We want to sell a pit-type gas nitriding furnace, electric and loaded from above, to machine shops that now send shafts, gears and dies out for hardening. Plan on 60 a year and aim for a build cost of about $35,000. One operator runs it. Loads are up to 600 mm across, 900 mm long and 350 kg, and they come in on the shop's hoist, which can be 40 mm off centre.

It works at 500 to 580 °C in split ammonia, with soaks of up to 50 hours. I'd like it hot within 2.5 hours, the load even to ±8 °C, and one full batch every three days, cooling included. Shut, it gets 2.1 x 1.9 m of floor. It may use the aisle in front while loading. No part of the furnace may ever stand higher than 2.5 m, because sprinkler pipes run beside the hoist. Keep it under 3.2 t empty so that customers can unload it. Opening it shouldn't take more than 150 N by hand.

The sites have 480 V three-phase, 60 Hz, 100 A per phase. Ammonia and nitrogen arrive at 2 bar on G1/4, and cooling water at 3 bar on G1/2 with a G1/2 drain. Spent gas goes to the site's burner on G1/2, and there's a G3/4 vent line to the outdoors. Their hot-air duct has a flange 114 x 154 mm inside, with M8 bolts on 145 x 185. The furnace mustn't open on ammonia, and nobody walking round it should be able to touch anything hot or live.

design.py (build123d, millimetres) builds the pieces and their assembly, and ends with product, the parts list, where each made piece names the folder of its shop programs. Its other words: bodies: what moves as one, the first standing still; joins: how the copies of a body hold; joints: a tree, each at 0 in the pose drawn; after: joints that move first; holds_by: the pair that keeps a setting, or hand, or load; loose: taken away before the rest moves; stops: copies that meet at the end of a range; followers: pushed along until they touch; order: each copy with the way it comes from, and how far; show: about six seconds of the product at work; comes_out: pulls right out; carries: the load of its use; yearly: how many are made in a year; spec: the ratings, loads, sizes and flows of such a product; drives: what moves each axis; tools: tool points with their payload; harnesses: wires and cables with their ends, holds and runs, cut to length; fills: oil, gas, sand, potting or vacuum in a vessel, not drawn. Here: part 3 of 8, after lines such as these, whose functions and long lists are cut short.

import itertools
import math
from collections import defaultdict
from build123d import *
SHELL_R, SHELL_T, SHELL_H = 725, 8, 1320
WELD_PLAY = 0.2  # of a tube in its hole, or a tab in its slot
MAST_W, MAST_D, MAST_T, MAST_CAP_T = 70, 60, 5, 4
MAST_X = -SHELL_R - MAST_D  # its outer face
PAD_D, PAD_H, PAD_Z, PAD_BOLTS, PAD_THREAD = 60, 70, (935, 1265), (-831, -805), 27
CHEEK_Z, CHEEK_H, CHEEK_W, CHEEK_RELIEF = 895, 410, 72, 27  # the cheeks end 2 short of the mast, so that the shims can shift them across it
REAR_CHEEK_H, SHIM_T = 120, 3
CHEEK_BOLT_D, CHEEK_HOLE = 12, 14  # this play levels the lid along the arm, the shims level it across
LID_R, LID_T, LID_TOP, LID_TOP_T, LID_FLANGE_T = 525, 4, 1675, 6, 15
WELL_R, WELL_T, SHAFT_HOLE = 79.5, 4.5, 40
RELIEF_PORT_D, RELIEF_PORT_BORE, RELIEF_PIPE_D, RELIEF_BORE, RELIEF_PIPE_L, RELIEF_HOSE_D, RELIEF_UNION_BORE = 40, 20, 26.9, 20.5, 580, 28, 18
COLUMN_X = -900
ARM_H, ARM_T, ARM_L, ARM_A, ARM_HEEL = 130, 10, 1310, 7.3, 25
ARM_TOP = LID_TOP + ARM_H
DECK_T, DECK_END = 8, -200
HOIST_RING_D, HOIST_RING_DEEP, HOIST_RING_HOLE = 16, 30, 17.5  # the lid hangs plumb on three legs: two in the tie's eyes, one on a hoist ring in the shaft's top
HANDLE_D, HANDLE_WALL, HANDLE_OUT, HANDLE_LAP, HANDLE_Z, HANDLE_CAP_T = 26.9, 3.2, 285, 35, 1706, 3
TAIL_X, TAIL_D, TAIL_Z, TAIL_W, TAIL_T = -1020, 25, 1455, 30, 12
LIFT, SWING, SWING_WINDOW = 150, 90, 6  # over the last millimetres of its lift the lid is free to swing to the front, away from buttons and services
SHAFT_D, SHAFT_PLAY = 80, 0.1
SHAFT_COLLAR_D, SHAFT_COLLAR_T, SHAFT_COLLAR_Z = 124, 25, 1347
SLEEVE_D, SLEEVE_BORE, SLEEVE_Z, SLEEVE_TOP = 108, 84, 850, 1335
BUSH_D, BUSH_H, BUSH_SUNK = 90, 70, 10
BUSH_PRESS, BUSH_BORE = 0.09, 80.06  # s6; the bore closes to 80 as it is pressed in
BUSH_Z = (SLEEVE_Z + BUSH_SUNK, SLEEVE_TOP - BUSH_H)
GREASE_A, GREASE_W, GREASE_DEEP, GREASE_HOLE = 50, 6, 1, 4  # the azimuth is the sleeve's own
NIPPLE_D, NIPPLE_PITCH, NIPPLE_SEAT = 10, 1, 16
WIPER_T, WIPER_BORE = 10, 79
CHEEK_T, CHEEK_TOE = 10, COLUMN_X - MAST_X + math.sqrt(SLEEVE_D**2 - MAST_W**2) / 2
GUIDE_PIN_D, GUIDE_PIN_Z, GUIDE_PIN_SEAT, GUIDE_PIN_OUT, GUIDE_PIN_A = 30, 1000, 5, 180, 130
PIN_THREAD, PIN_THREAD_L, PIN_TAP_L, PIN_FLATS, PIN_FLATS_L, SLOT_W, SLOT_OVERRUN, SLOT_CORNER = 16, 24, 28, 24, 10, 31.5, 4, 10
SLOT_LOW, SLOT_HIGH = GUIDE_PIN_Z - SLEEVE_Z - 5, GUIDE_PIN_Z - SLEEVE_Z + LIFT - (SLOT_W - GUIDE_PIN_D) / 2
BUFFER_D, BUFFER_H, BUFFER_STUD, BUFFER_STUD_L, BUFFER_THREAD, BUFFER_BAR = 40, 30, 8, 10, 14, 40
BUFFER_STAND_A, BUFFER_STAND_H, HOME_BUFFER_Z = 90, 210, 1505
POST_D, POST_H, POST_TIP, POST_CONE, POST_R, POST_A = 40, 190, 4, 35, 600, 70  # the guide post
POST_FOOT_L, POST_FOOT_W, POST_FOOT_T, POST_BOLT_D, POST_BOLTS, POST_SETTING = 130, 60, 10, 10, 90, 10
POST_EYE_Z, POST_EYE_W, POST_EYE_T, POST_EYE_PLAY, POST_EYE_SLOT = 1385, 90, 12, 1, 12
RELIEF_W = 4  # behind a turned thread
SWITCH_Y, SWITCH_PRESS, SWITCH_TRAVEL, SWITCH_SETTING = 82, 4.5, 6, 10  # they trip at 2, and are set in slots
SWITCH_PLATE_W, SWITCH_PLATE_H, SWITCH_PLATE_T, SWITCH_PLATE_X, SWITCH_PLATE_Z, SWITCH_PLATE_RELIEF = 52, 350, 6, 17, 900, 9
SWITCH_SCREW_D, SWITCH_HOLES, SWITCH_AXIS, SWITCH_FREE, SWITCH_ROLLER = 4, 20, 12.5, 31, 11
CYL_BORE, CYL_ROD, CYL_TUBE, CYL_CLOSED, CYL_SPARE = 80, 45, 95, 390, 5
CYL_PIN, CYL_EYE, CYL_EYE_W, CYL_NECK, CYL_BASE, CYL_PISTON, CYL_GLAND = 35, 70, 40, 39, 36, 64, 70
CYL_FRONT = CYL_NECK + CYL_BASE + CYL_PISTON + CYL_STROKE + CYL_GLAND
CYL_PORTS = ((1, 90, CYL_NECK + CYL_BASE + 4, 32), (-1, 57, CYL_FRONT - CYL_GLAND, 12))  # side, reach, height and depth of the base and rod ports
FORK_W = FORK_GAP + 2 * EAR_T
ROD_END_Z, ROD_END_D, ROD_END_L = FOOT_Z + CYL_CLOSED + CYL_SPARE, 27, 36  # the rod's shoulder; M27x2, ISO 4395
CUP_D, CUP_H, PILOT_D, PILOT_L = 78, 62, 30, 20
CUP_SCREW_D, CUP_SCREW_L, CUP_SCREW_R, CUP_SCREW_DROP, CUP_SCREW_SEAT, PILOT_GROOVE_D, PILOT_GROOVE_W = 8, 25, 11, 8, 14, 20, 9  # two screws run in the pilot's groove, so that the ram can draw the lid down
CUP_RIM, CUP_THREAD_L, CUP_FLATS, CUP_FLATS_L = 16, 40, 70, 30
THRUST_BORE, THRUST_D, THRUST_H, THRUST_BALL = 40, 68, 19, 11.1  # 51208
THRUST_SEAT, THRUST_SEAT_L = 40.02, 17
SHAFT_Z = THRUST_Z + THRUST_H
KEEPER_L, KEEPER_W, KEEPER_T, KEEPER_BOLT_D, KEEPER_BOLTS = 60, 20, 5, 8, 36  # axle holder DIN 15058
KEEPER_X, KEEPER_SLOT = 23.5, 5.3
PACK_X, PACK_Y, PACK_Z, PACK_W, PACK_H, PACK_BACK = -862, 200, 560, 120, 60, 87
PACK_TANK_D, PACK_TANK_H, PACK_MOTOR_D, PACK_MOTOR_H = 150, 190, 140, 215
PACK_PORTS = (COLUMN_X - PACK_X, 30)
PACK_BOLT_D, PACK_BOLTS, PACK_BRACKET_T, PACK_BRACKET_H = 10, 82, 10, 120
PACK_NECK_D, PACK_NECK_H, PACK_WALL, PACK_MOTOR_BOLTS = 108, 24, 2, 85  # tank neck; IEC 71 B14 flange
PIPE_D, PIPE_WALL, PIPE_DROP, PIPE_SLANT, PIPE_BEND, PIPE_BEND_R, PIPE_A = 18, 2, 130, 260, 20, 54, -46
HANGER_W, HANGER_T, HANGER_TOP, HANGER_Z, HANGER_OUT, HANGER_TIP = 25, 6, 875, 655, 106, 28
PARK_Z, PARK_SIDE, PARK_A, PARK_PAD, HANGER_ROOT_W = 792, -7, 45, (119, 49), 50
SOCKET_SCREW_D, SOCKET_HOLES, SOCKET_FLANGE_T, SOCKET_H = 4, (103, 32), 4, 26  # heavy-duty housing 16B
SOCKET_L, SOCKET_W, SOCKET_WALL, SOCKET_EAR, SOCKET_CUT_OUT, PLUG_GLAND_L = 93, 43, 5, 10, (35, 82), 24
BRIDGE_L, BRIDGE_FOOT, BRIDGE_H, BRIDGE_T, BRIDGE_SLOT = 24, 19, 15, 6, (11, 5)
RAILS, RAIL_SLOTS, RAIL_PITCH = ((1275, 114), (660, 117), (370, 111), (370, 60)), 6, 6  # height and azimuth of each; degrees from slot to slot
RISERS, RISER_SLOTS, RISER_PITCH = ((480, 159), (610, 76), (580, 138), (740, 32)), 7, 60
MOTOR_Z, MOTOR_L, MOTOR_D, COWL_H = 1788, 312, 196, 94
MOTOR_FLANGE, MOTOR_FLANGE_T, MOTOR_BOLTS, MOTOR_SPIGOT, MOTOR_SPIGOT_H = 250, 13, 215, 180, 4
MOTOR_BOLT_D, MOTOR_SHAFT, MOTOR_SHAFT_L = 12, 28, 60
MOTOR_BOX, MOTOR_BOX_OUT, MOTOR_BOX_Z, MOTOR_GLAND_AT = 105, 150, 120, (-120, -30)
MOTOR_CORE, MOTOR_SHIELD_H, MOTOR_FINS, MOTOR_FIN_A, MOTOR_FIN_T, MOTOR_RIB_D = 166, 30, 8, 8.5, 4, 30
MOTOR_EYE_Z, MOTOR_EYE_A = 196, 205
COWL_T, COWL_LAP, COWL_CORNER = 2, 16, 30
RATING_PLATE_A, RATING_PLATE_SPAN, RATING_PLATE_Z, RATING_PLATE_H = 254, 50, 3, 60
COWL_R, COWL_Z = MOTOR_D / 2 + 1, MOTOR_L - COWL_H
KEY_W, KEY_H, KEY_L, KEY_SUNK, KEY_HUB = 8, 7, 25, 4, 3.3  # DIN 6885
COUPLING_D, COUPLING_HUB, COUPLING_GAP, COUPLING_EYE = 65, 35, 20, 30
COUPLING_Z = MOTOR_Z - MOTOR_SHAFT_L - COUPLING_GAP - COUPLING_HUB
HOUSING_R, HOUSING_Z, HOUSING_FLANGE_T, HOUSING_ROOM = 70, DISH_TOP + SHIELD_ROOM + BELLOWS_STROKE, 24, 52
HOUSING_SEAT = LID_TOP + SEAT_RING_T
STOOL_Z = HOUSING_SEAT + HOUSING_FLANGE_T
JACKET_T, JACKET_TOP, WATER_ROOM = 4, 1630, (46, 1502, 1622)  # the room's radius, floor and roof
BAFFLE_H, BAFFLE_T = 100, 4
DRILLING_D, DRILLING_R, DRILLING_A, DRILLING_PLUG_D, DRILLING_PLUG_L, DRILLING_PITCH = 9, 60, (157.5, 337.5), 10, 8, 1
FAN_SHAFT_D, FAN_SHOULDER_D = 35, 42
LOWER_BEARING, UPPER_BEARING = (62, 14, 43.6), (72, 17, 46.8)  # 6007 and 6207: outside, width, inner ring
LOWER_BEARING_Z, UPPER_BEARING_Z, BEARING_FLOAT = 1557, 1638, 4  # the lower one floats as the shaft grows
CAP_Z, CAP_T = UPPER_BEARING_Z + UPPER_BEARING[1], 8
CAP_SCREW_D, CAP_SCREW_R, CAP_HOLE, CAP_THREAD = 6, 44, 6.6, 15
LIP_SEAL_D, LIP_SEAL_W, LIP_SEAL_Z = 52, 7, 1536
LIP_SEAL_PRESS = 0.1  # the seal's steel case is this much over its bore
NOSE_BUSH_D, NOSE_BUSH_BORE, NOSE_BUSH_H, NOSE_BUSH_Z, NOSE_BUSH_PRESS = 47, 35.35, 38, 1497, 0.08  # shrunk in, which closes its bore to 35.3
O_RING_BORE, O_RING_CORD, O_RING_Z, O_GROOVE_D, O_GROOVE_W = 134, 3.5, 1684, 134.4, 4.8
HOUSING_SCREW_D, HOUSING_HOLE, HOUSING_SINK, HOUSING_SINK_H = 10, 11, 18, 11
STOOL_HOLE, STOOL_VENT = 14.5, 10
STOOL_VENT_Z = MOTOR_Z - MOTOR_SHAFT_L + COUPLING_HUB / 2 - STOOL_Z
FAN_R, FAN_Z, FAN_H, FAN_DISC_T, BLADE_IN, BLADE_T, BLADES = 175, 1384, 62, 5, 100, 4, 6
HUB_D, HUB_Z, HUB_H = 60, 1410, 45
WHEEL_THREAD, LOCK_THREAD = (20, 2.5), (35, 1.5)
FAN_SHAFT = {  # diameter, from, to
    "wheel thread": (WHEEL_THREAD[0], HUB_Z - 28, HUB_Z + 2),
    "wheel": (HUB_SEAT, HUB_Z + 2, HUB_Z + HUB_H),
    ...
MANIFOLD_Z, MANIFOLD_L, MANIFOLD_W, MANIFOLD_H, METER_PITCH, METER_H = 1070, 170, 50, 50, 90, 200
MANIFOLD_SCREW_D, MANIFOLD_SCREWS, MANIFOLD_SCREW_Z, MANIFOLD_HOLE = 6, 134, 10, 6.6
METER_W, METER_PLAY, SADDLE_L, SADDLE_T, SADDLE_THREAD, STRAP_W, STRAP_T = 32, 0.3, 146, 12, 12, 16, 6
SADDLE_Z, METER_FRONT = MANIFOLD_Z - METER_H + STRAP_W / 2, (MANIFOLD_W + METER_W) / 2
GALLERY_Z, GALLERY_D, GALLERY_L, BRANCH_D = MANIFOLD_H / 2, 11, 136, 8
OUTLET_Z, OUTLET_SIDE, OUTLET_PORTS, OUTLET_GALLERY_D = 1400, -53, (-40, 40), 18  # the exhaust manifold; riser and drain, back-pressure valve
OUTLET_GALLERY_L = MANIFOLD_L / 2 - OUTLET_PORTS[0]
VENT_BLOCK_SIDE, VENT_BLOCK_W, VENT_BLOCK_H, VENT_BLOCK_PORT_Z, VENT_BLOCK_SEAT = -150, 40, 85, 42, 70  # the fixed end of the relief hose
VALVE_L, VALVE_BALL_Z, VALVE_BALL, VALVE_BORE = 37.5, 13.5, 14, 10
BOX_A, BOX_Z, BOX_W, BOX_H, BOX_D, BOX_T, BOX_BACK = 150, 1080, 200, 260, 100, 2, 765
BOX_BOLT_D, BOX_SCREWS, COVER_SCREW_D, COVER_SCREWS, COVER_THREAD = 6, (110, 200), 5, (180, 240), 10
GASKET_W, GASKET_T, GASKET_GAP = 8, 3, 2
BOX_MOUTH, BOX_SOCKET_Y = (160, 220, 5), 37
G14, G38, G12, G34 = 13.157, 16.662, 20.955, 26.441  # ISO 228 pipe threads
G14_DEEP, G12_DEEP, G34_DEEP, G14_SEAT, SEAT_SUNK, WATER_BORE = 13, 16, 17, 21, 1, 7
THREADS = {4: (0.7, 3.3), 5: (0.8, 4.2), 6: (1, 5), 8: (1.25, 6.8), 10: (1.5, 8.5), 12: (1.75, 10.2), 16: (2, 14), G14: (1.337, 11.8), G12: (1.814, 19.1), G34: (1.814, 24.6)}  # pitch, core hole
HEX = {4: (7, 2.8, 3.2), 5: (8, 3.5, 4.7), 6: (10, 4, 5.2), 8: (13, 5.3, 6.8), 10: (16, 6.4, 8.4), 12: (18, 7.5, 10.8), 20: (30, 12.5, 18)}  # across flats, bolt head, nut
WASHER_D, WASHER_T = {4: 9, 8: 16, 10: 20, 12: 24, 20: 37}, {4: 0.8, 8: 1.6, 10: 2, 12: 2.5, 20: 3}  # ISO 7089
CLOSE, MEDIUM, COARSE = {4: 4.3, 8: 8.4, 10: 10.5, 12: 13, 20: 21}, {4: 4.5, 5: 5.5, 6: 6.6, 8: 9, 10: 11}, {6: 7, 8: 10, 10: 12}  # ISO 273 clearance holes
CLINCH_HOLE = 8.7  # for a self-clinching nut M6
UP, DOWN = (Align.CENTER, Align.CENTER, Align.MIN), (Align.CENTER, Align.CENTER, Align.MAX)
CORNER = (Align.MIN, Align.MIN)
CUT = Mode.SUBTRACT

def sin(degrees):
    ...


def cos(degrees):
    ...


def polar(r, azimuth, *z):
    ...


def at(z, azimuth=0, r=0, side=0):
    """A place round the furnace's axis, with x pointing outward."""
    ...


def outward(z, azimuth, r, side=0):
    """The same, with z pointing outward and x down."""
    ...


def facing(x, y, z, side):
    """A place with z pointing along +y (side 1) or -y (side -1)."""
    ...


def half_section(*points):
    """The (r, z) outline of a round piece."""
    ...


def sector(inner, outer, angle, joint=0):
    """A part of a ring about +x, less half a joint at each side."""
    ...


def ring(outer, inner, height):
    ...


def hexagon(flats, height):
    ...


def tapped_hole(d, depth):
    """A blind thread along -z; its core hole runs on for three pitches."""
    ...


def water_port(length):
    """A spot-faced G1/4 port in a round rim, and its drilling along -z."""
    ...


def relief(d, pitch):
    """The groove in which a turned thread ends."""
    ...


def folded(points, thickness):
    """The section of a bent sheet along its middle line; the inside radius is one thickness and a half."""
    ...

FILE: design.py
def make_swing_handle():
    return ring(HANDLE_D / 2, HANDLE_D / 2 - HANDLE_WALL, HANDLE_OUT + HANDLE_LAP)


def make_handle_cap():
    return ring(HANDLE_D / 2, 0, HANDLE_CAP_T)


def make_tail_strap():
    with BuildPart() as strap:
        with Locations((-TAIL_W / 2, 0, 0)):
            Box(COLUMN_X - ARM_HEEL - TAIL_X + TAIL_W / 2, TAIL_W, TAIL_T, align=(Align.MIN, Align.CENTER, Align.MIN))
    return strap.part


def make_tail_rod():
    with BuildPart() as rod:
        Cylinder(TAIL_D / 2, ARM_TOP - DECK_T - TAIL_Z, align=UP)
        chamfer(rod.edges().sort_by(Axis.Z)[0], 1.5)
    return rod.part


# ---------------------------------------------------------------- column and lift

def make_lift_shaft():
    with BuildPart() as shaft:
        Cylinder((SHAFT_D - SHAFT_PLAY) / 2, ARM_TOP - DECK_T - SHAFT_Z, align=UP)
        chamfer(shaft.edges().sort_by(Axis.Z)[0], 3)
        Cylinder(THRUST_SEAT / 2, THRUST_SEAT_L, align=DOWN)  # m6 seat of the 51208
        chamfer(shaft.edges().sort_by(Axis.Z)[0], 1)
        Cylinder((PILOT_D - SHAFT_PLAY) / 2, THRUST_H + PILOT_L, align=DOWN)  # turns in the thrust cup
        chamfer(shaft.edges().sort_by(Axis.Z)[0], 1.5)
        with Locations((0, 0, -THRUST_H - CUP_SCREW_DROP - PILOT_GROOVE_W / 2)):
            add(ring(PILOT_D, PILOT_GROOVE_D / 2, PILOT_GROOVE_W), mode=CUT)
        with Locations(facing(0, GUIDE_PIN_SEAT, GUIDE_PIN_Z - SHAFT_Z, 1)):
            Cylinder(GUIDE_PIN_D / 2, SHAFT_D, align=UP, mode=CUT)
            add(tapped_hole(PIN_THREAD, PIN_TAP_L), mode=CUT)
        with Locations((0, 0, ARM_TOP - DECK_T - SHAFT_Z)):
            add(tapped_hole(HOIST_RING_D, HOIST_RING_DEEP), mode=CUT)  # for the rigger's hoist ring
    return shaft.part


def make_shaft_collar():
    with BuildPart() as collar:
        add(ring(SHAFT_COLLAR_D / 2, SHAFT_D / 2, SHAFT_COLLAR_T))
        chamfer(collar.edges().filter_by(GeomType.CIRCLE).group_by(SortBy.RADIUS)[-1], 1.5)
    return collar.part


def make_column_sleeve():
    height = SLEEVE_TOP - SLEEVE_Z
    with BuildPart() as sleeve:
        add(ring(SLEEVE_D / 2, SLEEVE_BORE / 2, height))
        Cylinder(BUSH_D / 2, BUSH_H + BUSH_SUNK, align=UP, mode=CUT)
        with Locations((0, 0, height)):
            Cylinder(BUSH_D / 2, BUSH_H, align=DOWN, mode=CUT)
        with BuildSketch(Plane.XZ):  # an L slot: the lid swings only when raised, and sinks only over the mouth
            with Locations((0, (SLOT_LOW + SLOT_HIGH) / 2)):
                SlotCenterToCenter(SLOT_HIGH - SLOT_LOW, SLOT_W, rotation=90)
        extrude(amount=-SLEEVE_D, mode=CUT)
        for plane, depth in ((Plane.XZ, -SLEEVE_D), (Plane.YZ, SLEEVE_D)):  # its level leg runs on past both buffers
            with BuildSketch(plane):
                with Locations((-SLOT_W / 2 - SLOT_OVERRUN, SLOT_HIGH - SWING_WINDOW / 2)):
                    RectangleRounded(SLEEVE_D, SLOT_W + SWING_WINDOW, SLOT_CORNER, align=(Align.MIN, Align.CENTER))
            extrude(amount=depth, mode=CUT)
        with Locations(*[outward(z + BUSH_H / 2 - SLEEVE_Z, GREASE_A, SLEEVE_D / 2) for z in BUSH_Z]):
            Cylinder(NIPPLE_SEAT / 2, SEAT_SUNK, align=DOWN, mode=CUT)
            Cylinder(NIPPLE_D / 2, SLEEVE_D / 2, align=DOWN, mode=CUT)  # M10x1 for a grease nipple
    return sleeve.part


def make_column_bush():
    with BuildPart() as bush:
        add(ring((BUSH_D + BUSH_PRESS) / 2, BUSH_BORE / 2, BUSH_H))
        chamfer(bush.edges().filter_by(GeomType.CIRCLE), 1)
        with Locations((0, 0, BUSH_H / 2)):
            Cylinder(SHAFT_D / 2 + GREASE_DEEP, GREASE_W, mode=CUT)
        with Locations((0, 0, (BUSH_H - GREASE_W) / 2)):  # grease runs round the outside, and through two holes to the inner groove
            add(ring(BUSH_D, BUSH_D / 2 - GREASE_DEEP, GREASE_W), mode=CUT)
        with Locations(outward(BUSH_H / 2, 90, 0)):
            Hole(GREASE_HOLE / 2)
    return bush.part


def make_wiper_ring():
    return ring(SLEEVE_D / 2 - 1, WIPER_BORE / 2, WIPER_T)


def cheek_plate(height, heights):
    """heights: of its pairs of bolts."""
    with BuildPart() as cheek:
        with BuildSketch(Plane.XZ):
            with Locations((CHEEK_TOE, 0)):
                Rectangle(CHEEK_W, height, align=CORNER)
            with Locations(*[(x - MAST_X, z - CHEEK_Z) for x in PAD_BOLTS for z in heights]):
                Circle(CHEEK_HOLE / 2, mode=CUT)
        extrude(amount=CHEEK_T / 2, both=True)
    return cheek.part


def make_column_cheek():
    with BuildPart() as cheek:
        add(cheek_plate(CHEEK_H, PAD_Z))
        with BuildSketch(Plane.XZ):
            with Locations((CHEEK_TOE + CHEEK_W, CHEEK_H / 2)):
                RectangleRounded(2 * CHEEK_RELIEF, PAD_Z[1] - PAD_Z[0] - PAD_H, 10)
        extrude(amount=CHEEK_T, both=True, mode=CUT)
    return cheek.part


def make_rear_cheek():  # one on each pad; the guide pin swings between them
    return cheek_plate(REAR_CHEEK_H, PAD_Z[:1])


ROLLER_RISE = math.sqrt(((GUIDE_PIN_D + SWITCH_ROLLER) / 2) ** 2 - (SWITCH_PLATE_X - SWITCH_AXIS) ** 2)
SWITCH_REACH = ROLLER_RISE + SWITCH_FREE - SWITCH_ROLLER / 2 - SWITCH_PRESS  # from the guide pin to the screws of the switch that it presses
SWITCH_Z = (GUIDE_PIN_Z - SWITCH_REACH, GUIDE_PIN_Z + LIFT + SWITCH_REACH)


def make_switch_plate():
    toe = math.sqrt((SLEEVE_D / 2) ** 2 - SWITCH_PLATE_X**2)
    with BuildPart() as plate:
        with BuildSketch(Plane.YZ):
            with Locations((toe, 0)):
                Rectangle(SWITCH_PLATE_W, SWITCH_PLATE_H, align=CORNER)
            with Locations((toe, SLEEVE_Z + (SLOT_LOW + SLOT_HIGH) / 2 - SWITCH_PLATE_Z)):  # keeps the welds from the sleeve's slot
                RectangleRounded(2 * SWITCH_PLATE_RELIEF, SLOT_HIGH - SLOT_LOW + SLOT_W + 2 * SWITCH_PLATE_RELIEF, 5, mode=CUT)
            with Locations(*[(SWITCH_Y, z - SWITCH_PLATE_Z) for z in SWITCH_Z]), GridLocations(SWITCH_HOLES, 1, 2, 1):
                SlotCenterToCenter(SWITCH_SETTING, MEDIUM[SWITCH_SCREW_D], rotation=90, mode=CUT)
        extrude(amount=SWITCH_PLATE_T)
    return plate.part


def make_guide_pin():  # its shank sits deep in the lift shaft and takes the buffer's push; the thread only keeps it there
    length = GUIDE_PIN_OUT - GUIDE_PIN_SEAT
    with BuildPart() as pin:
        Cylinder(GUIDE_PIN_D / 2 - 0.02, length, align=UP)
        chamfer(pin.edges().filter_by(GeomType.CIRCLE), 1)
        Cylinder(PIN_THREAD / 2, PIN_THREAD_L, align=DOWN)
        chamfer(pin.edges().sort_by(Axis.Z)[0], 1.4)
        with Locations((0, 0, -RELIEF_W)):
            add(relief(PIN_THREAD, THREADS[PIN_THREAD][0]), mode=CUT)
        with Locations((0, 0, length)), GridLocations(2 * PIN_FLATS, 1, 2, 1):
            Box(PIN_FLATS, GUIDE_PIN_D, PIN_FLATS_L, align=DOWN, mode=CUT)  # for a spanner
    return pin.part


# The seat of the buffer that the swung pin meets: its slant, and its height over the middle of the mast's rear face
BLOCK_A = GUIDE_PIN_A - SWING
BLOCK_H = ((MAST_X + MAST_D / 2 - COLUMN_X) * sin(BLOCK_A) - GUIDE_PIN_D / 2 - BUFFER_H) / cos(BLOCK_A) - MAST_W / 2
BLOCK_SEAT = Pos(0, 0, BLOCK_H) * Rot(0, -BLOCK_A, 0)


def make_buffer_block():
    with BuildPart() as block:
        Box(BUFFER_BAR, BUFFER_BAR, BLOCK_H + BUFFER_BAR, align=UP)
        split(bisect_by=Plane(BLOCK_SEAT), keep=Keep.BOTTOM)
        with Locations(BLOCK_SEAT):
            add(tapped_hole(BUFFER_STUD, BUFFER_THREAD), mode=CUT)
    return block.part


def make_buffer_stand():  # its buffer meets the raised lid's flange over the mouth
    with BuildPart() as stand:
        Box(BUFFER_BAR, BUFFER_BAR, BUFFER_STAND_H, align=UP)
        with Locations(outward(HOME_BUFFER_Z - SHELL_H, 180, BUFFER_BAR / 2)):
            add(tapped_hole(BUFFER_STUD, BUFFER_THREAD), mode=CUT)
    return stand.part


def make_guide_post():  # its cone has centred the lid before the plug reaches the retort
    with BuildPart() as post:
        revolve(half_section((0, 0), (POST_D / 2, 0), (POST_D / 2, POST_H - POST_CONE), (POST_TIP / 2, POST_H), (0, POST_H)), Axis.Z)
    return post.part


def make_post_foot():  # it is set in its slots while the lid is shut
    with BuildPart() as foot:
        with BuildSketch():
            RectangleRounded(POST_FOOT_W, POST_FOOT_L, 10)
            with GridLocations(1, POST_BOLTS, 1, 2):
                SlotCenterToCenter(POST_SETTING, COARSE[POST_BOLT_D], rotation=90, mode=CUT)
        extrude(amount=POST_FOOT_T)
    return foot.part


def make_post_eye():  # its slot points at the column, so that it holds the swing alone
    x, y = polar(POST_R, POST_A)
    with BuildPart() as eye:
        with BuildSketch():
            with Locations((POST_R / 2, 0)):
                SlotCenterToCenter(POST_R, POST_EYE_W)
            Circle(LID_R, mode=CUT)
            with Locations((POST_R, 0)):
                SlotCenterToCenter(POST_EYE_SLOT, POST_D + 2 * POST_EYE_PLAY, rotation=math.degrees(math.atan2(y, x - COLUMN_X)) - POST_A, mode=CUT)
        extrude(amount=POST_EYE_T)
    return eye.part


CUP_SEATS = [facing(0, side * (CUP_SCREW_R + CUP_SCREW_L), CUP_H - CUP_SCREW_DROP, side) for side in (-1, 1)]


def make_thrust_cup():
    with BuildPart() as cup:
        Cylinder(CUP_D / 2, CUP_H + CUP_RIM, align=UP)
        chamfer(cup.edges().sort_by(Axis.Z)[0], 10)
        with Locations((0, 0, CUP_H)):  # holds grease round the thrust bearing
            Cylinder(THRUST_D / 2 + 0.5, THRUST_H, align=UP, mode=CUT)
            Cylinder(PILOT_D / 2, CUP_H - CUP_THREAD_L, align=DOWN, mode=CUT)
        chamfer(cup.edges().group_by(Axis.Z)[-1], 1)
        Cylinder(ROD_END_D / 2, CUP_H, align=UP, mode=CUT)  # M27x2
        with Locations(*CUP_SEATS):  # tapped and spot-faced
            Cylinder(CUP_SCREW_D / 2, CUP_SCREW_L, align=DOWN, mode=CUT)
            Cylinder(CUP_SCREW_SEAT / 2, CUP_SCREW_L, align=UP, mode=CUT)
        with GridLocations(2 * CUP_FLATS, 1, 2, 1):
            Box(CUP_FLATS, CUP_D, CUP_FLATS_L, align=UP, mode=CUT)  # for a spanner
    return cup.part


def make_cylinder_pin():
    with BuildPart() as pin:
        with Locations((0, 0, -FORK_W / 2 - 3)):
            Cylinder(CYL_PIN / 2 - 0.05, FORK_W + 15, align=UP)
        chamfer(pin.edges().filter_by(GeomType.CIRCLE), 1.5)
        with Locations((KEEPER_X, 0, FORK_W / 2)):
            Box(KEEPER_W, CYL_PIN, KEEPER_SLOT, align=UP, mode=CUT)  # for the keeper
    return pin.part


def make_pin_keeper():
    with BuildPart() as keeper:
        with BuildSketch():
            RectangleRounded(KEEPER_W, KEEPER_L, 2)
            with GridLocations(1, KEEPER_BOLTS, 1, 2):
                Circle(MEDIUM[KEEPER_BOLT_D] / 2, mode=CUT)
        extrude(amount=KEEPER_T)
    return keeper.part


def make_return_pipe():
    with BuildPart() as pipe:
        with BuildLine(Plane.XZ):
            drop = Line((0, 0), (0, -PIPE_DROP))
            bend = CenterArc((PIPE_BEND_R, -PIPE_DROP), PIPE_BEND_R, 180, PIPE_BEND)
            Line(bend @ 1, bend @ 1 + (bend % 1) * PIPE_SLANT)
        with BuildSketch():
            Circle(PIPE_D / 2)
            Circle(PIPE_D / 2 - PIPE_WALL, mode=CUT)
        sweep()
    return pipe.part


def make_cable_hanger():
    middle = HANGER_T / 2
    with BuildPart() as hanger:
        extrude(Plane.XZ * folded([(-middle, HANGER_TOP - HANGER_Z), (-middle, -middle), (-HANGER_OUT, -middle), (-HANGER_OUT, HANGER_TIP)], HANGER_T), HANGER_W / 2, both=True)
        with Locations((-middle, 0, PARK_Z - HANGER_Z)):
            Box(HANGER_T, HANGER_ROOT_W, HANGER_TOP - PARK_Z, align=UP)
        with Locations(outward(PARK_Z - HANGER_Z, 180, 0, PARK_SIDE) * Rot(0, 0, PARK_A)):
            Box(*PARK_PAD, HANGER_T, align=UP)
            with GridLocations(*SOCKET_HOLES, 2, 2):
                Hole(SOCKET_SCREW_D / 2, 2 * HANGER_T)  # tapped for the plug's parking socket
    return hanger.part


def make_tie_bridge():  # a slotted tab, welded on edge; the cable runs along x
    with BuildPart() as bridge:
        with BuildSketch(Plane.XZ) as outline:
            Polygon((-BRIDGE_FOOT / 2, 0), (BRIDGE_FOOT / 2, 0), (BRIDGE_L / 2, BRIDGE_H), (-BRIDGE_L / 2, BRIDGE_H), align=None)
            fillet(outline.vertices().group_by(Axis.Y)[-1], 2)
            with Locations((0, BRIDGE_H / 2)):
                SlotOverall(*BRIDGE_SLOT, mode=CUT)
        extrude(amount=BRIDGE_T / 2, both=True)
    return bridge.part


def make_cable_rail():  # lines that run round the shell are tied to it
    with BuildPart() as rail:
        with BuildSketch():
            add(sector(SHELL_R, SHELL_R + BRIDGE_H, RAIL_SLOTS * RAIL_PITCH))
            with PolarLocations(SHELL_R + BRIDGE_H / 2, RAIL_SLOTS, (1 - RAIL_SLOTS) * RAIL_PITCH / 2, RAIL_SLOTS * RAIL_PITCH):
                SlotOverall(*BRIDGE_SLOT, rotation=90, mode=CUT)
        extrude(amount=BRIDGE_T / 2, both=True)
    return rail.part


def make_cable_riser():  # and those that run up it to this
    with BuildPart() as riser:
        with BuildSketch(Plane.XZ) as outline:
            with Locations((BRIDGE_H / 2, 0)):
                Rectangle(BRIDGE_H, RISER_SLOTS * RISER_PITCH)
                with GridLocations(1, RISER_PITCH, 1, RISER_SLOTS):
                    SlotOverall(*BRIDGE_SLOT, rotation=90, mode=CUT)
            fillet(outline.vertices().group_by(Axis.X)[-1], 5)
        extrude(amount=BRIDGE_T / 2, both=True)
    return riser.part


# ---------------------------------------------------------------- fan

def make_fan_housing():
    lower, upper, (room, room_low, room_high) = LOWER_BEARING[0] / 2, UPPER_BEARING[0] / 2, WATER_ROOM
    body, neck, top = HOUSING_R - 0.05, HOUSING_R - JACKET_T, STOOL_Z + MOTOR_SPIGOT_H
    seal, bush, groove, flank = LIP_SEAL_D / 2, NOSE_BUSH_D / 2, O_GROOVE_D / 2, O_GROOVE_W / 2
    seat_floor, seat_top = LOWER_BEARING_Z - BEARING_FLOAT, LOWER_BEARING_Z + LOWER_BEARING[1] + BEARING_FLOAT
    inside = [(HOUSING_ROOM, top), (HOUSING_ROOM, CAP_Z), (upper + 1, CAP_Z), (upper, CAP_Z - 1), (upper, UPPER_BEARING_Z),
              (lower + 1, UPPER_BEARING_Z), (lower + 1, seat_top + BEARING_FLOAT), (lower, seat_top), (lower, seat_floor),
              (seal + 0.5, seat_floor), (seal, seat_floor - 2), (seal, LIP_SEAL_Z), (bush, LIP_SEAL_Z), (bush, NOSE_BUSH_Z), (SHAFT_HOLE / 2, NOSE_BUSH_Z), (SHAFT_HOLE / 2, HOUSING_Z)]
    outside = [(neck, HOUSING_Z), (neck, room_low), (room, room_low), (room, room_high), (neck, room_high), (neck, JACKET_TOP), (body, JACKET_TOP),
               (body, O_RING_Z - flank), (groove, O_RING_Z - flank), (groove, O_RING_Z + flank), (body, O_RING_Z + flank), (body, HOUSING_SEAT),
               (MOTOR_FLANGE / 2, HOUSING_SEAT), (MOTOR_FLANGE / 2, STOOL_Z), (MOTOR_SPIGOT / 2 - 0.03, STOOL_Z), (MOTOR_SPIGOT / 2 - 0.03, top - 1), (MOTOR_SPIGOT / 2 - 1, top)]
    with BuildPart() as housing:
        revolve(half_section(*[(r, z - HOUSING_SEAT) for r, z in inside + outside]), Axis.Z)
        with Locations((0, 0, HOUSING_FLANGE_T)):
            with PolarLocations(MOTOR_BOLTS / 2, 4):
                CounterBoreHole(HOUSING_HOLE / 2, HOUSING_SINK / 2, HOUSING_SINK_H)
            with PolarLocations(MOTOR_BOLTS / 2, 4, 45):
                Hole(MOTOR_BOLT_D / 2)
        with Locations((0, 0, CAP_Z - HOUSING_SEAT)), PolarLocations(CAP_SCREW_R, 4):
            add(tapped_hole(CAP_SCREW_D, CAP_THREAD), mode=CUT)
        for azimuth in DRILLING_A:  # water down to the jacket, and back
            with Locations(at(top - HOUSING_SEAT, azimuth, DRILLING_R)):
                Cylinder(DRILLING_D / 2, top - room_high + 1, align=DOWN, mode=CUT)
                Cylinder(DRILLING_PLUG_D / 2, DRILLING_PLUG_L + 3, align=DOWN, mode=CUT)  # tapped and plugged
            with Locations(outward(HOUSING_FLANGE_T / 2, azimuth, MOTOR_FLANGE / 2)):
                add(water_port(MOTOR_FLANGE / 2 - DRILLING_R), mode=CUT)
    return housing.part


def make_water_jacket():
    return ring(HOUSING_R - 0.5, HOUSING_R - JACKET_T, JACKET_TOP - HOUSING_Z)


def make_jacket_baffle():  # a pair sends the water down round the nose before it can leave
    with BuildPart() as baffle:
        with BuildSketch(Plane.XZ):
            Rectangle(HOUSING_R - JACKET_T - WELD_PLAY - WATER_ROOM[0], BAFFLE_H, align=(Align.MIN, Align.MAX))
        extrude(amount=BAFFLE_T / 2, both=True)
    return baffle.part


def make_nose_bush():  # runs close round the shaft, and leads its heat into the water before it reaches the seals
    with BuildPart() as bush:
        add(ring((NOSE_BUSH_D + NOSE_BUSH_PRESS) / 2, NOSE_BUSH_BORE / 2, NOSE_BUSH_H))
        chamfer(bush.edges().filter_by(GeomType.CIRCLE), 1)
    return bush.part


def make_bearing_cap():
    with BuildPart() as cap:
        add(ring(HOUSING_ROOM - 0.5, UPPER_BEARING[0] / 2 - 3, CAP_T))
        with PolarLocations(CAP_SCREW_R, 4):
            Hole(CAP_HOLE / 2)
    return cap.part


def make_motor_stool():  # IEC 100 B5 bell
    height = MOTOR_Z - STOOL_Z
    with BuildPart() as stool:
        add(ring(MOTOR_FLANGE / 2, MOTOR_SPIGOT / 2, height))
        chamfer(stool.edges().filter_by(GeomType.CIRCLE), 0.5)
        with PolarLocations(MOTOR_BOLTS / 2, 4, 45):
            Hole(STOOL_HOLE / 2)
        with Locations(outward(STOOL_VENT_Z, 90, 0)):
            Hole(STOOL_VENT / 2)  # vents; a key reaches the coupling's set screw through them
    return stool.part

KEY_Z = (HUB_Z + HUB_H / 2, COUPLING_Z + COUPLING_HUB / 2)


def make_fan_shaft():
    with BuildPart() as shaft:
        for d, low, high in FAN_SHAFT.values():
            with Locations((0, 0, low - HUB_Z)):
                Cylinder(d / 2, high - low, align=UP)
        rims = shaft.edges().filter_by(GeomType.CIRCLE).group_by(Axis.Z)
        chamfer([rims[k].sort_by(SortBy.RADIUS)[-1] for k in (1, 2, -2, -1)], 1.2)
        chamfer(shaft.edges().sort_by(Axis.Z)[0], 2)
        for screw, z in ((WHEEL_THREAD, FAN_SHAFT["wheel"][1] - RELIEF_W), (LOCK_THREAD, FAN_SHAFT["lock thread"][1])):
            with Locations((0, 0, z - HUB_Z)):
                add(relief(*screw), mode=CUT)
        with BuildSketch(Plane.XZ.offset(KEY_SUNK - MOTOR_SHAFT / 2)):
            with Locations(*[(0, z - HUB_Z) for z in KEY_Z]):
                SlotOverall(KEY_L, KEY_W, rotation=90)
        extrude(amount=-KEY_H, mode=CUT)
    return shaft.part


def keyed_bore():
    with BuildSketch() as bore:
        Circle(MOTOR_SHAFT / 2)
        Rectangle(KEY_W, MOTOR_SHAFT / 2 + KEY_HUB, align=(Align.CENTER, Align.MIN))
    return bore.sketch


def make_fan_hub():
    with BuildPart() as hub:
        Cylinder(HUB_D / 2, HUB_H, align=UP)
        extrude(keyed_bore(), HUB_H, mode=CUT)
    return hub.part


def make_fan_disc():
    return ring(FAN_R, HUB_D / 2, FAN_DISC_T)


def make_fan_blade():
    root = HUB_Z - FAN_Z
    with BuildPart() as blade:
        with BuildSketch(Plane.XZ):
            Polygon((HUB_D / 2, root), (BLADE_IN, 0), (FAN_R - 1, 0), (FAN_R - 1, FAN_H), (HUB_D / 2, FAN_H), align=None)
        extrude(amount=BLADE_T / 2, both=True)
    return blade.part


# ---------------------------------------------------------------- manifolds and junction box

def manifold_bar():
    with BuildPart() as bar:
        Box(MANIFOLD_W, MANIFOLD_L, MANIFOLD_H, align=UP)
        with Locations(*[outward(MANIFOLD_SCREW_Z, 0, 0, side * MANIFOLD_SCREWS / 2) for side in (-1, 1)]):
            Hole(MANIFOLD_HOLE / 2)
    return bar.part


def make_gas_manifold():
    with BuildPart() as manifold:
        add(manifold_bar())
        with Locations(facing(0, MANIFOLD_L / 2, GALLERY_Z, 1)):
            add(tapped_hole(G14, G14_DEEP), mode=CUT)  # G1/4 port to the lid
            Cylinder(GALLERY_D / 2, GALLERY_L, align=DOWN, mode=CUT)
        with GridLocations(1, METER_PITCH, 1, 2), Locations(Rot(180, 0, 0)):
            add(tapped_hole(G14, G14_DEEP), mode=CUT)  # G1/4 ports for the flowmeters
            Cylinder(BRANCH_D / 2, GALLERY_Z, align=DOWN, mode=CUT)
    return manifold.part


def make_exhaust_manifold():  # no hand valve lies between the retort and its outlet; the drain lies straight under the riser
    with BuildPart() as manifold:
        add(manifold_bar())
        with Locations(facing(0, MANIFOLD_L / 2, GALLERY_Z, 1)):
            add(tapped_hole(G12, G12_DEEP), mode=CUT)  # G1/2 port for the cleaning plug
            Cylinder(OUTLET_GALLERY_D / 2, OUTLET_GALLERY_L, align=DOWN, mode=CUT)
            with Locations((0, 0, -OUTLET_GALLERY_L)):
                Cone(0, OUTLET_GALLERY_D / 2, OUTLET_GALLERY_D / 2 * sin(20) / cos(20), align=DOWN, mode=CUT)  # the drill's point
        with Locations(*[Pos(0, y, MANIFOLD_H) for y in OUTLET_PORTS], Location((0, OUTLET_PORTS[0], 0), (180, 0, 0))):
            add(tapped_hole(G12, G12_DEEP), mode=CUT)
    return manifold.part


def make_vent_block():  # the relief hose ends in its side; the site's vent line rises from the G3/4 port in its top
    with BuildPart() as block:
        Box(VENT_BLOCK_W, VENT_BLOCK_W, VENT_BLOCK_H, align=UP)
        with Locations(Pos(0, 0, VENT_BLOCK_H), outward(VENT_BLOCK_PORT_Z, 0, VENT_BLOCK_W / 2)):
            add(tapped_hole(G34, G34_DEEP), mode=CUT)
        with Locations((0, 0, VENT_BLOCK_H)):
            Cylinder(RELIEF_PORT_BORE / 2, VENT_BLOCK_H - VENT_BLOCK_PORT_Z, align=DOWN, mode=CUT)
        with Locations((0, 0, VENT_BLOCK_PORT_Z)):
            Cone(0, RELIEF_PORT_BORE / 2, RELIEF_PORT_BORE / 2 * sin(20) / cos(20), align=DOWN, mode=CUT)  # the drill's point
    return block.part


def make_meter_saddle():  # with its strap it takes the pull of the supply lines off the flowmeters' studs
    with BuildPart() as saddle:
        with BuildSketch():
            Rectangle(METER_FRONT - METER_PLAY, SADDLE_L, align=(Align.MIN, Align.CENTER))
            with Locations((MANIFOLD_W / 2, 0)), GridLocations(1, METER_PITCH, 1, 2):
                Rectangle(METER_W, METER_W + 2 * METER_PLAY, mode=CUT)
        extrude(amount=SADDLE_T / 2, both=True)
        with Locations(outward(0, 0, METER_FRONT - METER_PLAY)):
            add(tapped_hole(MANIFOLD_SCREW_D, SADDLE_THREAD), mode=CUT)
    return saddle.part


def make_meter_strap():
    with BuildPart() as strap:
        with BuildSketch(Plane.YZ):
            RectangleRounded(METER_PITCH + METER_W, STRAP_W, 3)
            Circle(MANIFOLD_HOLE / 2, mode=CUT)
        extrude(amount=STRAP_T)
    return strap.part


def make_water_manifold():  # supply and return: G1/2 ports below, G1/4 ports above
    with BuildPart() as manifold:
        add(manifold_bar())
        with GridLocations(1, METER_PITCH, 1, 2):
            add(tapped_hole(G12, G12_DEEP), rotation=(180, 0, 0), mode=CUT)
            with Locations((0, 0, MANIFOLD_H)):
                add(tapped_hole(G14, G14_DEEP), mode=CUT)
            Hole(VALVE_BORE / 2)
    return manifold.part


BOX_ENTRIES = [facing(x, BOX_W / 2, z, 1) for x in (27, 70) for z in (-65, -100)] + [Location((x, y, -BOX_H / 2), (180, 0, 0)) for y in (-36, -72) for x in (70, 27)]
BOX_ENTRIES += [facing(x, -BOX_W / 2, z, -1) for x, z in ((48, -97), (70, -65), (27, -65), (70, -30))]


def make_junction_box():
    """A bought steel enclosure; its back lies on x = 0."""
    with BuildPart() as box:
        with BuildSketch(Plane.YZ):
            RectangleRounded(BOX_W, BOX_H, 2 * BOX_T)
        extrude(amount=BOX_D - GASKET_GAP)
        with BuildSketch(Plane.YZ.offset(BOX_T)):
            RectangleRounded(BOX_W - 2 * BOX_T, BOX_H - 2 * BOX_T, BOX_T)
        extrude(amount=BOX_D - 2 * BOX_T - GASKET_GAP, mode=CUT)
        with BuildSketch(Plane.YZ.offset(BOX_D)):
            RectangleRounded(*BOX_MOUTH)
        extrude(amount=-10, mode=CUT)
        with Locations(*[outward(z, 0, BOX_D, y) for y, z in corners(*COVER_SCREWS)]):  # blind bosses, on which the cover seats
            Cylinder(COVER_SCREW_D, COVER_THREAD + BOX_T, align=DOWN)
            Cylinder(COVER_SCREW_D / 2, COVER_THREAD, align=DOWN, mode=CUT)
        with BuildSketch(Plane.YZ):
            with GridLocations(*BOX_SCREWS, 2, 2):
                Circle(MEDIUM[BOX_BOLT_D] / 2)
        extrude(amount=BOX_T, mode=CUT)
        with Locations((BOX_D / 2, BOX_SOCKET_Y, -BOX_H / 2)):  # for the control cable's socket
            Box(*SOCKET_CUT_OUT, 3 * BOX_T, mode=CUT)
            with GridLocations(*SOCKET_HOLES[::-1], 2, 2):
                Cylinder(MEDIUM[SOCKET_SCREW_D] / 2, 3 * BOX_T, mode=CUT)
        with Locations(*BOX_ENTRIES):
            Cylinder(10.25, 3 * BOX_T, mode=CUT)  # for M20 glands
    return box.part


def make_box_cover():
    with BuildPart() as cover:
        with BuildSketch(Plane.YZ):
            RectangleRounded(BOX_W, BOX_H, 2 * BOX_T)
            with GridLocations(*COVER_SCREWS, 2, 2):
                Circle(MEDIUM[COVER_SCREW_D] / 2, mode=CUT)
        extrude(amount=BOX_T)
    return cover.part


def make_cover_gasket():  # closed-cell foam, drawn free; the cover squeezes it by a third
    with BuildPart() as gasket:
        with BuildSketch(Plane.YZ):
            RectangleRounded(*BOX_MOUTH)
            offset(amount=GASKET_W)
            RectangleRounded(*BOX_MOUTH, mode=CUT)
        extrude(amount=GASKET_T)
    return gasket.part


# ---------------------------------------------------------------- bought parts

def make_bolt(d, length):  # ISO 4017
    with BuildPart() as bolt:
        Cylinder(d / 2, length, align=DOWN)
        chamfer(bolt.edges().sort_by(Axis.Z)[0], 0.6)
        add(hexagon(*HEX[d][:2]))
    return bolt.part


def make_cap_screw(d, length):  # ISO 4762
    head, key = {4: (7, 3), 5: (8.5, 4), 6: (10, 5), 8: (13, 6), 10: (16, 8)}[d]
    with BuildPart() as screw:
        Cylinder(d / 2, length, align=DOWN)
        Cylinder(head / 2, d, align=UP)
        with BuildSketch(Plane.XY.offset(d)):
            RegularPolygon(key / 2, 6, major_radius=False)
        extrude(amount=-0.55 * d, mode=CUT)
    return screw.part


def make_set_screw(d, length):  # ISO 4026
    with BuildPart() as screw:
        Cylinder(d / 2, length, align=DOWN)
        with BuildSketch():
            RegularPolygon(d / 4, 6, major_radius=False)
        extrude(amount=-0.4 * length, mode=CUT)
    return screw.part


def make_nut(d):  # ISO 4032
    with BuildPart() as nut:
        add(hexagon(HEX[d][0], HEX[d][2]))
        Hole(d / 2)
    return nut.part


def make_stop_nut(d):  # ISO 10511
    with BuildPart() as nut:
        add(hexagon(HEX[d][0], HEX[d][2]))
        Cylinder(HEX[d][0] / 2 - 0.2, d + 1, align=UP)
        chamfer(nut.edges().sort_by(Axis.Z)[-1], 0.5)
        Hole(d / 2)
    return nut.part


def make_clinch_nut():  # M6
    with BuildPart() as nut:
        Cylinder(5.5, 4, align=UP)
        Cylinder(CLINCH_HOLE / 2, 0.9, align=DOWN)
        Hole(3)
    return nut.part


def make_washer(d):  # ISO 7089
    return ring(WASHER_D[d] / 2, CLOSE[d] / 2, WASHER_T[d])


def make_earth_stud():  # ISO 13918 PT
    with BuildPart() as stud:
        Cylinder(3.25, 1, align=UP)
        Cylinder(2.5, 12, align=UP)
    return stud.part


def make_key():
    with BuildPart() as key:
        with BuildSketch(Plane.XZ):
            SlotOverall(KEY_L, KEY_W, rotation=90)
        extrude(amount=-KEY_H)
    return key.part


def make_lock_nut():
    with BuildPart() as nut:
        add(ring(26, FAN_SHAFT_D / 2, 12))
        chamfer(nut.edges().group_by(Axis.Z)[0].sort_by(SortBy.RADIUS)[-1], 3)
        with PolarLocations(26, 4):
            Box(4, 5, 12, align=UP, mode=CUT)
    return nut.part


def make_inner_ring(bearing):
    with BuildPart() as inner:
        add(ring(bearing[2] / 2, FAN_SHAFT_D / 2, bearing[1]))
        with Locations((0, 0, bearing[1] / 2)):
            Torus((FAN_SHAFT_D + bearing[0]) / 4, 0.3 * bearing[1] + 0.05, mode=CUT)
    return inner.part


def make_outer_ring(bearing):  # with its row of balls
    with BuildPart() as outer:
        add(ring(bearing[0] / 2, bearing[2] / 2 + 0.3, bearing[1]))
        with Locations((0, 0, bearing[1] / 2)):
            Torus((FAN_SHAFT_D + bearing[0]) / 4, 0.3 * bearing[1])
    return outer.part


def make_lip_seal():
    r, out, w = FAN_SHAFT_D / 2, (LIP_SEAL_D + LIP_SEAL_PRESS) / 2, LIP_SEAL_W
    with BuildPart() as seal:
        revolve(half_section((out, 0), (out, w), (out - 2.4, w), (out - 2.4, 2), (r + 2.5, 2), (r + 2.5, w - 0.4), (r + 1.6, w - 0.4), (r, 5), (r + 1.5, 2), (r + 1.5, 0)), Axis.Z)
    return seal.part


def thrust_washer(bore, outside):
    with BuildPart() as washer:
        add(ring(outside / 2, bore / 2, (THRUST_H - 0.55 * THRUST_BALL) / 2))
        with Locations((0, 0, THRUST_H / 2 + 0.02 * THRUST_BALL - 0.02)):
            Torus((THRUST_BORE + THRUST_D) / 4, 0.52 * THRUST_BALL, mode=CUT)
    return washer.part


def make_thrust_balls():
    track = (THRUST_BORE + THRUST_D) / 4
    with BuildPart() as balls:
        Cylinder(track + 0.58 * THRUST_BALL, 0.35 * THRUST_BALL)
        Hole(track - 0.58 * THRUST_BALL)
        with PolarLocations(track, 13):
            Sphere(THRUST_BALL / 2)
    return balls.part


def make_coupling_hub():
    with BuildPart() as hub:
        Cylinder(COUPLING_D / 2, COUPLING_HUB, align=UP)
        with BuildSketch(Plane.XY.offset(COUPLING_HUB)):
            with PolarLocations(0, 4, 22.5):
                add(sector(COUPLING_EYE / 2 + 6.5, COUPLING_D / 2, 22.5))
        extrude(amount=COUPLING_GAP - 2.5)
        extrude(keyed_bore(), COUPLING_HUB, mode=CUT)
        with Locations(facing(0, 0, COUPLING_HUB / 2, -1)):
            Cylinder(4, COUPLING_D, align=UP, mode=CUT)  # M8 set screw
    return hub.part


def make_coupling_spider():
    with BuildPart() as spider:
        with BuildSketch():
            Circle(COUPLING_EYE / 2 + 6.2)
            with PolarLocations(0, 8):
                add(sector(COUPLING_EYE / 2, COUPLING_D / 2, 22.5))
            Circle(COUPLING_EYE / 2, mode=CUT)
        extrude(amount=COUPLING_GAP / 2 - 2.5, both=True)
    return spider.part


def finned(diameter, fins):
    with BuildSketch() as outline:
        Circle(diameter * 0.42)
        with PolarLocations(diameter * 0.45, fins, 180 / fins):
            Rectangle(diameter * 0.09, diameter * 0.02)
    return outline.sketch


MOTOR_ENTRY = Location((*MOTOR_GLAND_AT, MOTOR_BOX_Z - MOTOR_BOX / 2), (180, 0, 0))


def make_fan_motor_housing():
    """The flange's face lies on z = 0, the shaft points down, the terminal box to -x."""
    with BuildPart() as housing:
        Cylinder(MOTOR_FLANGE / 2, MOTOR_FLANGE_T, align=UP)
        Cylinder(MOTOR_SPIGOT / 2, MOTOR_SPIGOT_H, align=DOWN)
        Cylinder(MOTOR_CORE / 2 + 3, MOTOR_SHIELD_H, align=UP)
        with BuildSketch(Plane.XY.offset(MOTOR_SHIELD_H)):  # four fields of fins between the ribs of the tie bolts
            Circle(MOTOR_CORE / 2)
            with PolarLocations(0, 4), PolarLocations(MOTOR_CORE / 2, MOTOR_FINS, (1 - MOTOR_FINS) * MOTOR_FIN_A / 2, MOTOR_FINS * MOTOR_FIN_A):
                Rectangle(MOTOR_D - MOTOR_CORE, MOTOR_FIN_T)
            with PolarLocations(MOTOR_CORE / 2 - 4, 4, 45):
                Circle(MOTOR_RIB_D / 2)
            Circle(COWL_R - COWL_T, mode=Mode.INTERSECT)
        extrude(amount=COWL_Z + COWL_LAP - MOTOR_SHIELD_H)
        with PolarLocations(MOTOR_BOLTS / 2, 4, 45):
            Cylinder(7.5, MOTOR_FLANGE_T, align=UP, mode=CUT)
        with BuildSketch(Plane.YZ.offset(-MOTOR_D * 0.3)):
            with Locations((0, MOTOR_BOX_Z)):
                RectangleRounded(MOTOR_BOX, MOTOR_BOX, 8)
        extrude(amount=MOTOR_D * 0.3 - MOTOR_BOX_OUT + 14)
        with BuildSketch(Plane.YZ.offset(-MOTOR_BOX_OUT)):  # the box's lid
            with Locations((0, MOTOR_BOX_Z)):
                RectangleRounded(MOTOR_BOX + 4, MOTOR_BOX + 4, 10)
        extrude(amount=14)
        with BuildSketch(Plane.YZ.offset(-MOTOR_BOX_OUT)):
            with Locations((0, MOTOR_BOX_Z)), GridLocations(MOTOR_BOX - 16, MOTOR_BOX - 16, 2, 2):
                Circle(4)
        extrude(amount=-2)
        with Locations(outward(MOTOR_EYE_Z, MOTOR_EYE_A, MOTOR_D / 2)):  # the lifting eye's boss
            Cylinder(11, 20, align=DOWN)
            Cylinder(4, 13, align=DOWN, mode=CUT)
        with Locations(MOTOR_ENTRY):
            Cylinder(10, 9, align=DOWN, mode=CUT)  # M20x1.5 cable entry
        Hole(MOTOR_SHAFT / 2 + 0.1)
    return housing.part


def make_fan_motor_eye():  # DIN 580 M8
    with BuildPart() as eye:
        Cylinder(4, 13, align=DOWN)
        Cylinder(10, 6, align=UP)
        with Locations((0, 0, 18.5)):
            Torus(14, 4, rotation=(90, 0, 0))
    return eye.part


def make_fan_motor_cowl():
    with BuildPart() as cowl:
        Cylinder(COWL_R, COWL_H, align=UP)
        fillet(cowl.edges().sort_by(Axis.Z)[-1], COWL_CORNER)
        offset(amount=-COWL_T, openings=cowl.faces().sort_by(Axis.Z)[0])
        with BuildSketch(Plane.XY.offset(COWL_H)):  # air grille
            for slot in range(62, 20, -12):
                Circle(slot + 3.5)
                Circle(slot - 3.5, mode=CUT)
            with PolarLocations(0, 3):
                Rectangle(MOTOR_D, 8, mode=CUT)
        extrude(amount=-COWL_T, mode=CUT)
        with PolarLocations(0, 4, 45), Locations(outward(COWL_LAP / 2, 0, COWL_R - 1)):  # the heads of its screws
            Cylinder(4, 4, align=UP)
    return cowl.part


def make_rating_plate():
    with BuildPart() as plate:
        extrude(sector(COWL_R, COWL_R + 0.6, RATING_PLATE_SPAN), RATING_PLATE_H)
    return plate.part


def make_fan_motor_shaft():
    with BuildPart() as shaft:
        with Locations((0, 0, -MOTOR_SHAFT_L)):
            Cylinder(MOTOR_SHAFT / 2, MOTOR_SHAFT_L + MOTOR_L - 25, align=UP)
        chamfer(shaft.edges().sort_by(Axis.Z)[0], 1.4)
        with Locations((0, MOTOR_SHAFT / 2 - KEY_SUNK, -MOTOR_SHAFT_L / 2)):
            Box(KEY_W, KEY_H, MOTOR_SHAFT_L - 10, align=(Align.CENTER, Align.MIN, Align.CENTER))
        with Locations((0, 0, MOTOR_L - 48)), PolarLocations(40, 7):
            Box(60, 3, 32)  # its cooling fan
    return shaft.part


def make_cylinder_barrel():
    with BuildPart() as barrel:
        with Locations((0, 0, CYL_NECK)):
            Cylinder(CYL_TUBE / 2, CYL_FRONT - CYL_NECK, align=UP)
        chamfer(barrel.edges().filter_by(GeomType.CIRCLE), 2)
        for side, reach, z, depth in CYL_PORTS:
            with Locations(facing(0, side * reach, z, side)):
                Cylinder(G38 / 2 + 5, reach - CYL_BORE / 2, align=DOWN)
                CounterBoreHole(7, G38 / 2, depth, reach - CYL_BORE / 2 + 3)  # G3/8
        with Locations((0, 0, CYL_NECK + CYL_BASE)):
            Cylinder(CYL_BORE / 2, CYL_FRONT - CYL_GLAND - CYL_NECK - CYL_BASE, align=UP, mode=CUT)
            Cylinder(CYL_ROD / 2 + 0.05, CYL_FRONT, align=UP, mode=CUT)
        with BuildSketch(Plane.XZ):
            Rectangle(0.8 * CYL_EYE, CYL_NECK, align=(Align.CENTER, Align.MIN))
            Circle(CYL_EYE / 2)
            Circle(CYL_PIN / 2 + 0.05, mode=CUT)
        extrude(amount=CYL_EYE_W / 2, both=True)
    return barrel.part


def make_cylinder_rod():
    tail = CYL_NECK + CYL_BASE - CYL_CLOSED
    with BuildPart() as rod:
        with Locations((0, 0, tail)):
            Cylinder(CYL_BORE / 2 - 0.05, CYL_PISTON, align=UP)
            Cylinder(CYL_ROD / 2, -tail, align=UP)
        Cylinder(ROD_END_D / 2, ROD_END_L, align=UP)
    return rod.part


TANK_SCREWS = [outward(-PACK_NECK_H / 2, azimuth, PACK_NECK_D / 2 + PACK_WALL) for azimuth in (45, 135, 225, 315)]


def make_pack_block():  # with the gear pump and the check, relief and lowering valves
    with BuildPart() as block:
        with Locations((PACK_BACK, 0, 0)):
            Box(PACK_BACK + PACK_W / 2, PACK_W, PACK_H, align=(Align.MAX, Align.CENTER, Align.MIN))
        with Locations(*[outward(PACK_H / 2, 0, PACK_BACK, side * PACK_BOLTS / 2) for side in (-1, 1)]):
            Cylinder(5, 18, align=DOWN, mode=CUT)  # M10
        with Locations(*[facing(x, -PACK_W / 2, PACK_H / 2, -1) for x in PACK_PORTS]):
            Cylinder(G38 / 2, 14, align=DOWN, mode=CUT)  # G3/8, P and T
        with Locations(facing(-25, PACK_W / 2, PACK_H / 2, 1)):  # lowering valve and its coil
            Cylinder(7, 70, align=UP)
            with Locations((0, 0, 12)):
                Box(38, 38, 48, align=UP)
        with Locations(facing(30, PACK_W / 2, PACK_H / 2, 1)):  # relief valve
            add(hexagon(22, 35))
        Cylinder(PACK_NECK_D / 2, PACK_NECK_H, align=DOWN)
        Box(56, 56, 85, align=DOWN)  # pump
        Cylinder(7, 140, align=DOWN)
        with Locations((0, 0, -140)):
            Cylinder(30, 25, align=DOWN)  # strainer
        with PolarLocations(PACK_MOTOR_BOLTS / 2, 4):
            Cylinder(3.3, 2 * PACK_H, mode=CUT)
            Cylinder(5.5, PACK_NECK_H, align=DOWN, mode=CUT)
        with Locations(*TANK_SCREWS):
            Cylinder(3, 14, align=DOWN, mode=CUT)  # M6
    return block.part


def make_pack_tank():
    with BuildPart() as tank:
        neck, wall = (PACK_NECK_D + PACK_WALL) / 2, (PACK_TANK_D - PACK_WALL) / 2
        revolve(Plane.XZ * folded([(neck, 0), (neck, -PACK_NECK_H - 2), (wall, -45), (wall, 15 - PACK_TANK_H), (wall - 15, 1 - PACK_TANK_H), (0, 1 - PACK_TANK_H)], PACK_WALL), Axis.Z)
        with Locations(*TANK_SCREWS):
            Hole(3.3, 2 * PACK_WALL)
        with Locations(facing(0, PACK_TANK_D / 2 - PACK_WALL, -65, 1)):
            Cylinder(14, 28, align=UP)  # filler and breather
        with Locations((0, 0, -PACK_TANK_H - 8)):
            add(hexagon(17, 9))  # drain
    return tank.part


PUMP_ENTRY = Pos(0, PACK_MOTOR_D / 2 + 22, 130)


def make_pack_motor():
    with BuildPart() as motor:
        Cylinder(PACK_W / 2 - 5, 25, align=UP)
        extrude(Pos(0, 0, 25) * finned(PACK_MOTOR_D, 24), PACK_MOTOR_H - 85)
        with Locations((0, 0, PACK_MOTOR_H)):
            Cylinder(PACK_MOTOR_D / 2, 60, align=DOWN)
        fillet(motor.edges().sort_by(Axis.Z)[-1], 10)
        with Locations((0, PACK_MOTOR_D / 2 + 10, 90)):
            Box(80, 60, 80)  # terminal box
        with Locations(PUMP_ENTRY):
            Cylinder(10, 9, align=DOWN, mode=CUT)  # M20x1.5 cable entry
        with PolarLocations(PACK_MOTOR_BOLTS / 2, 4):
            Cylinder(3, 14, align=UP, mode=CUT)  # M6
    return motor.part
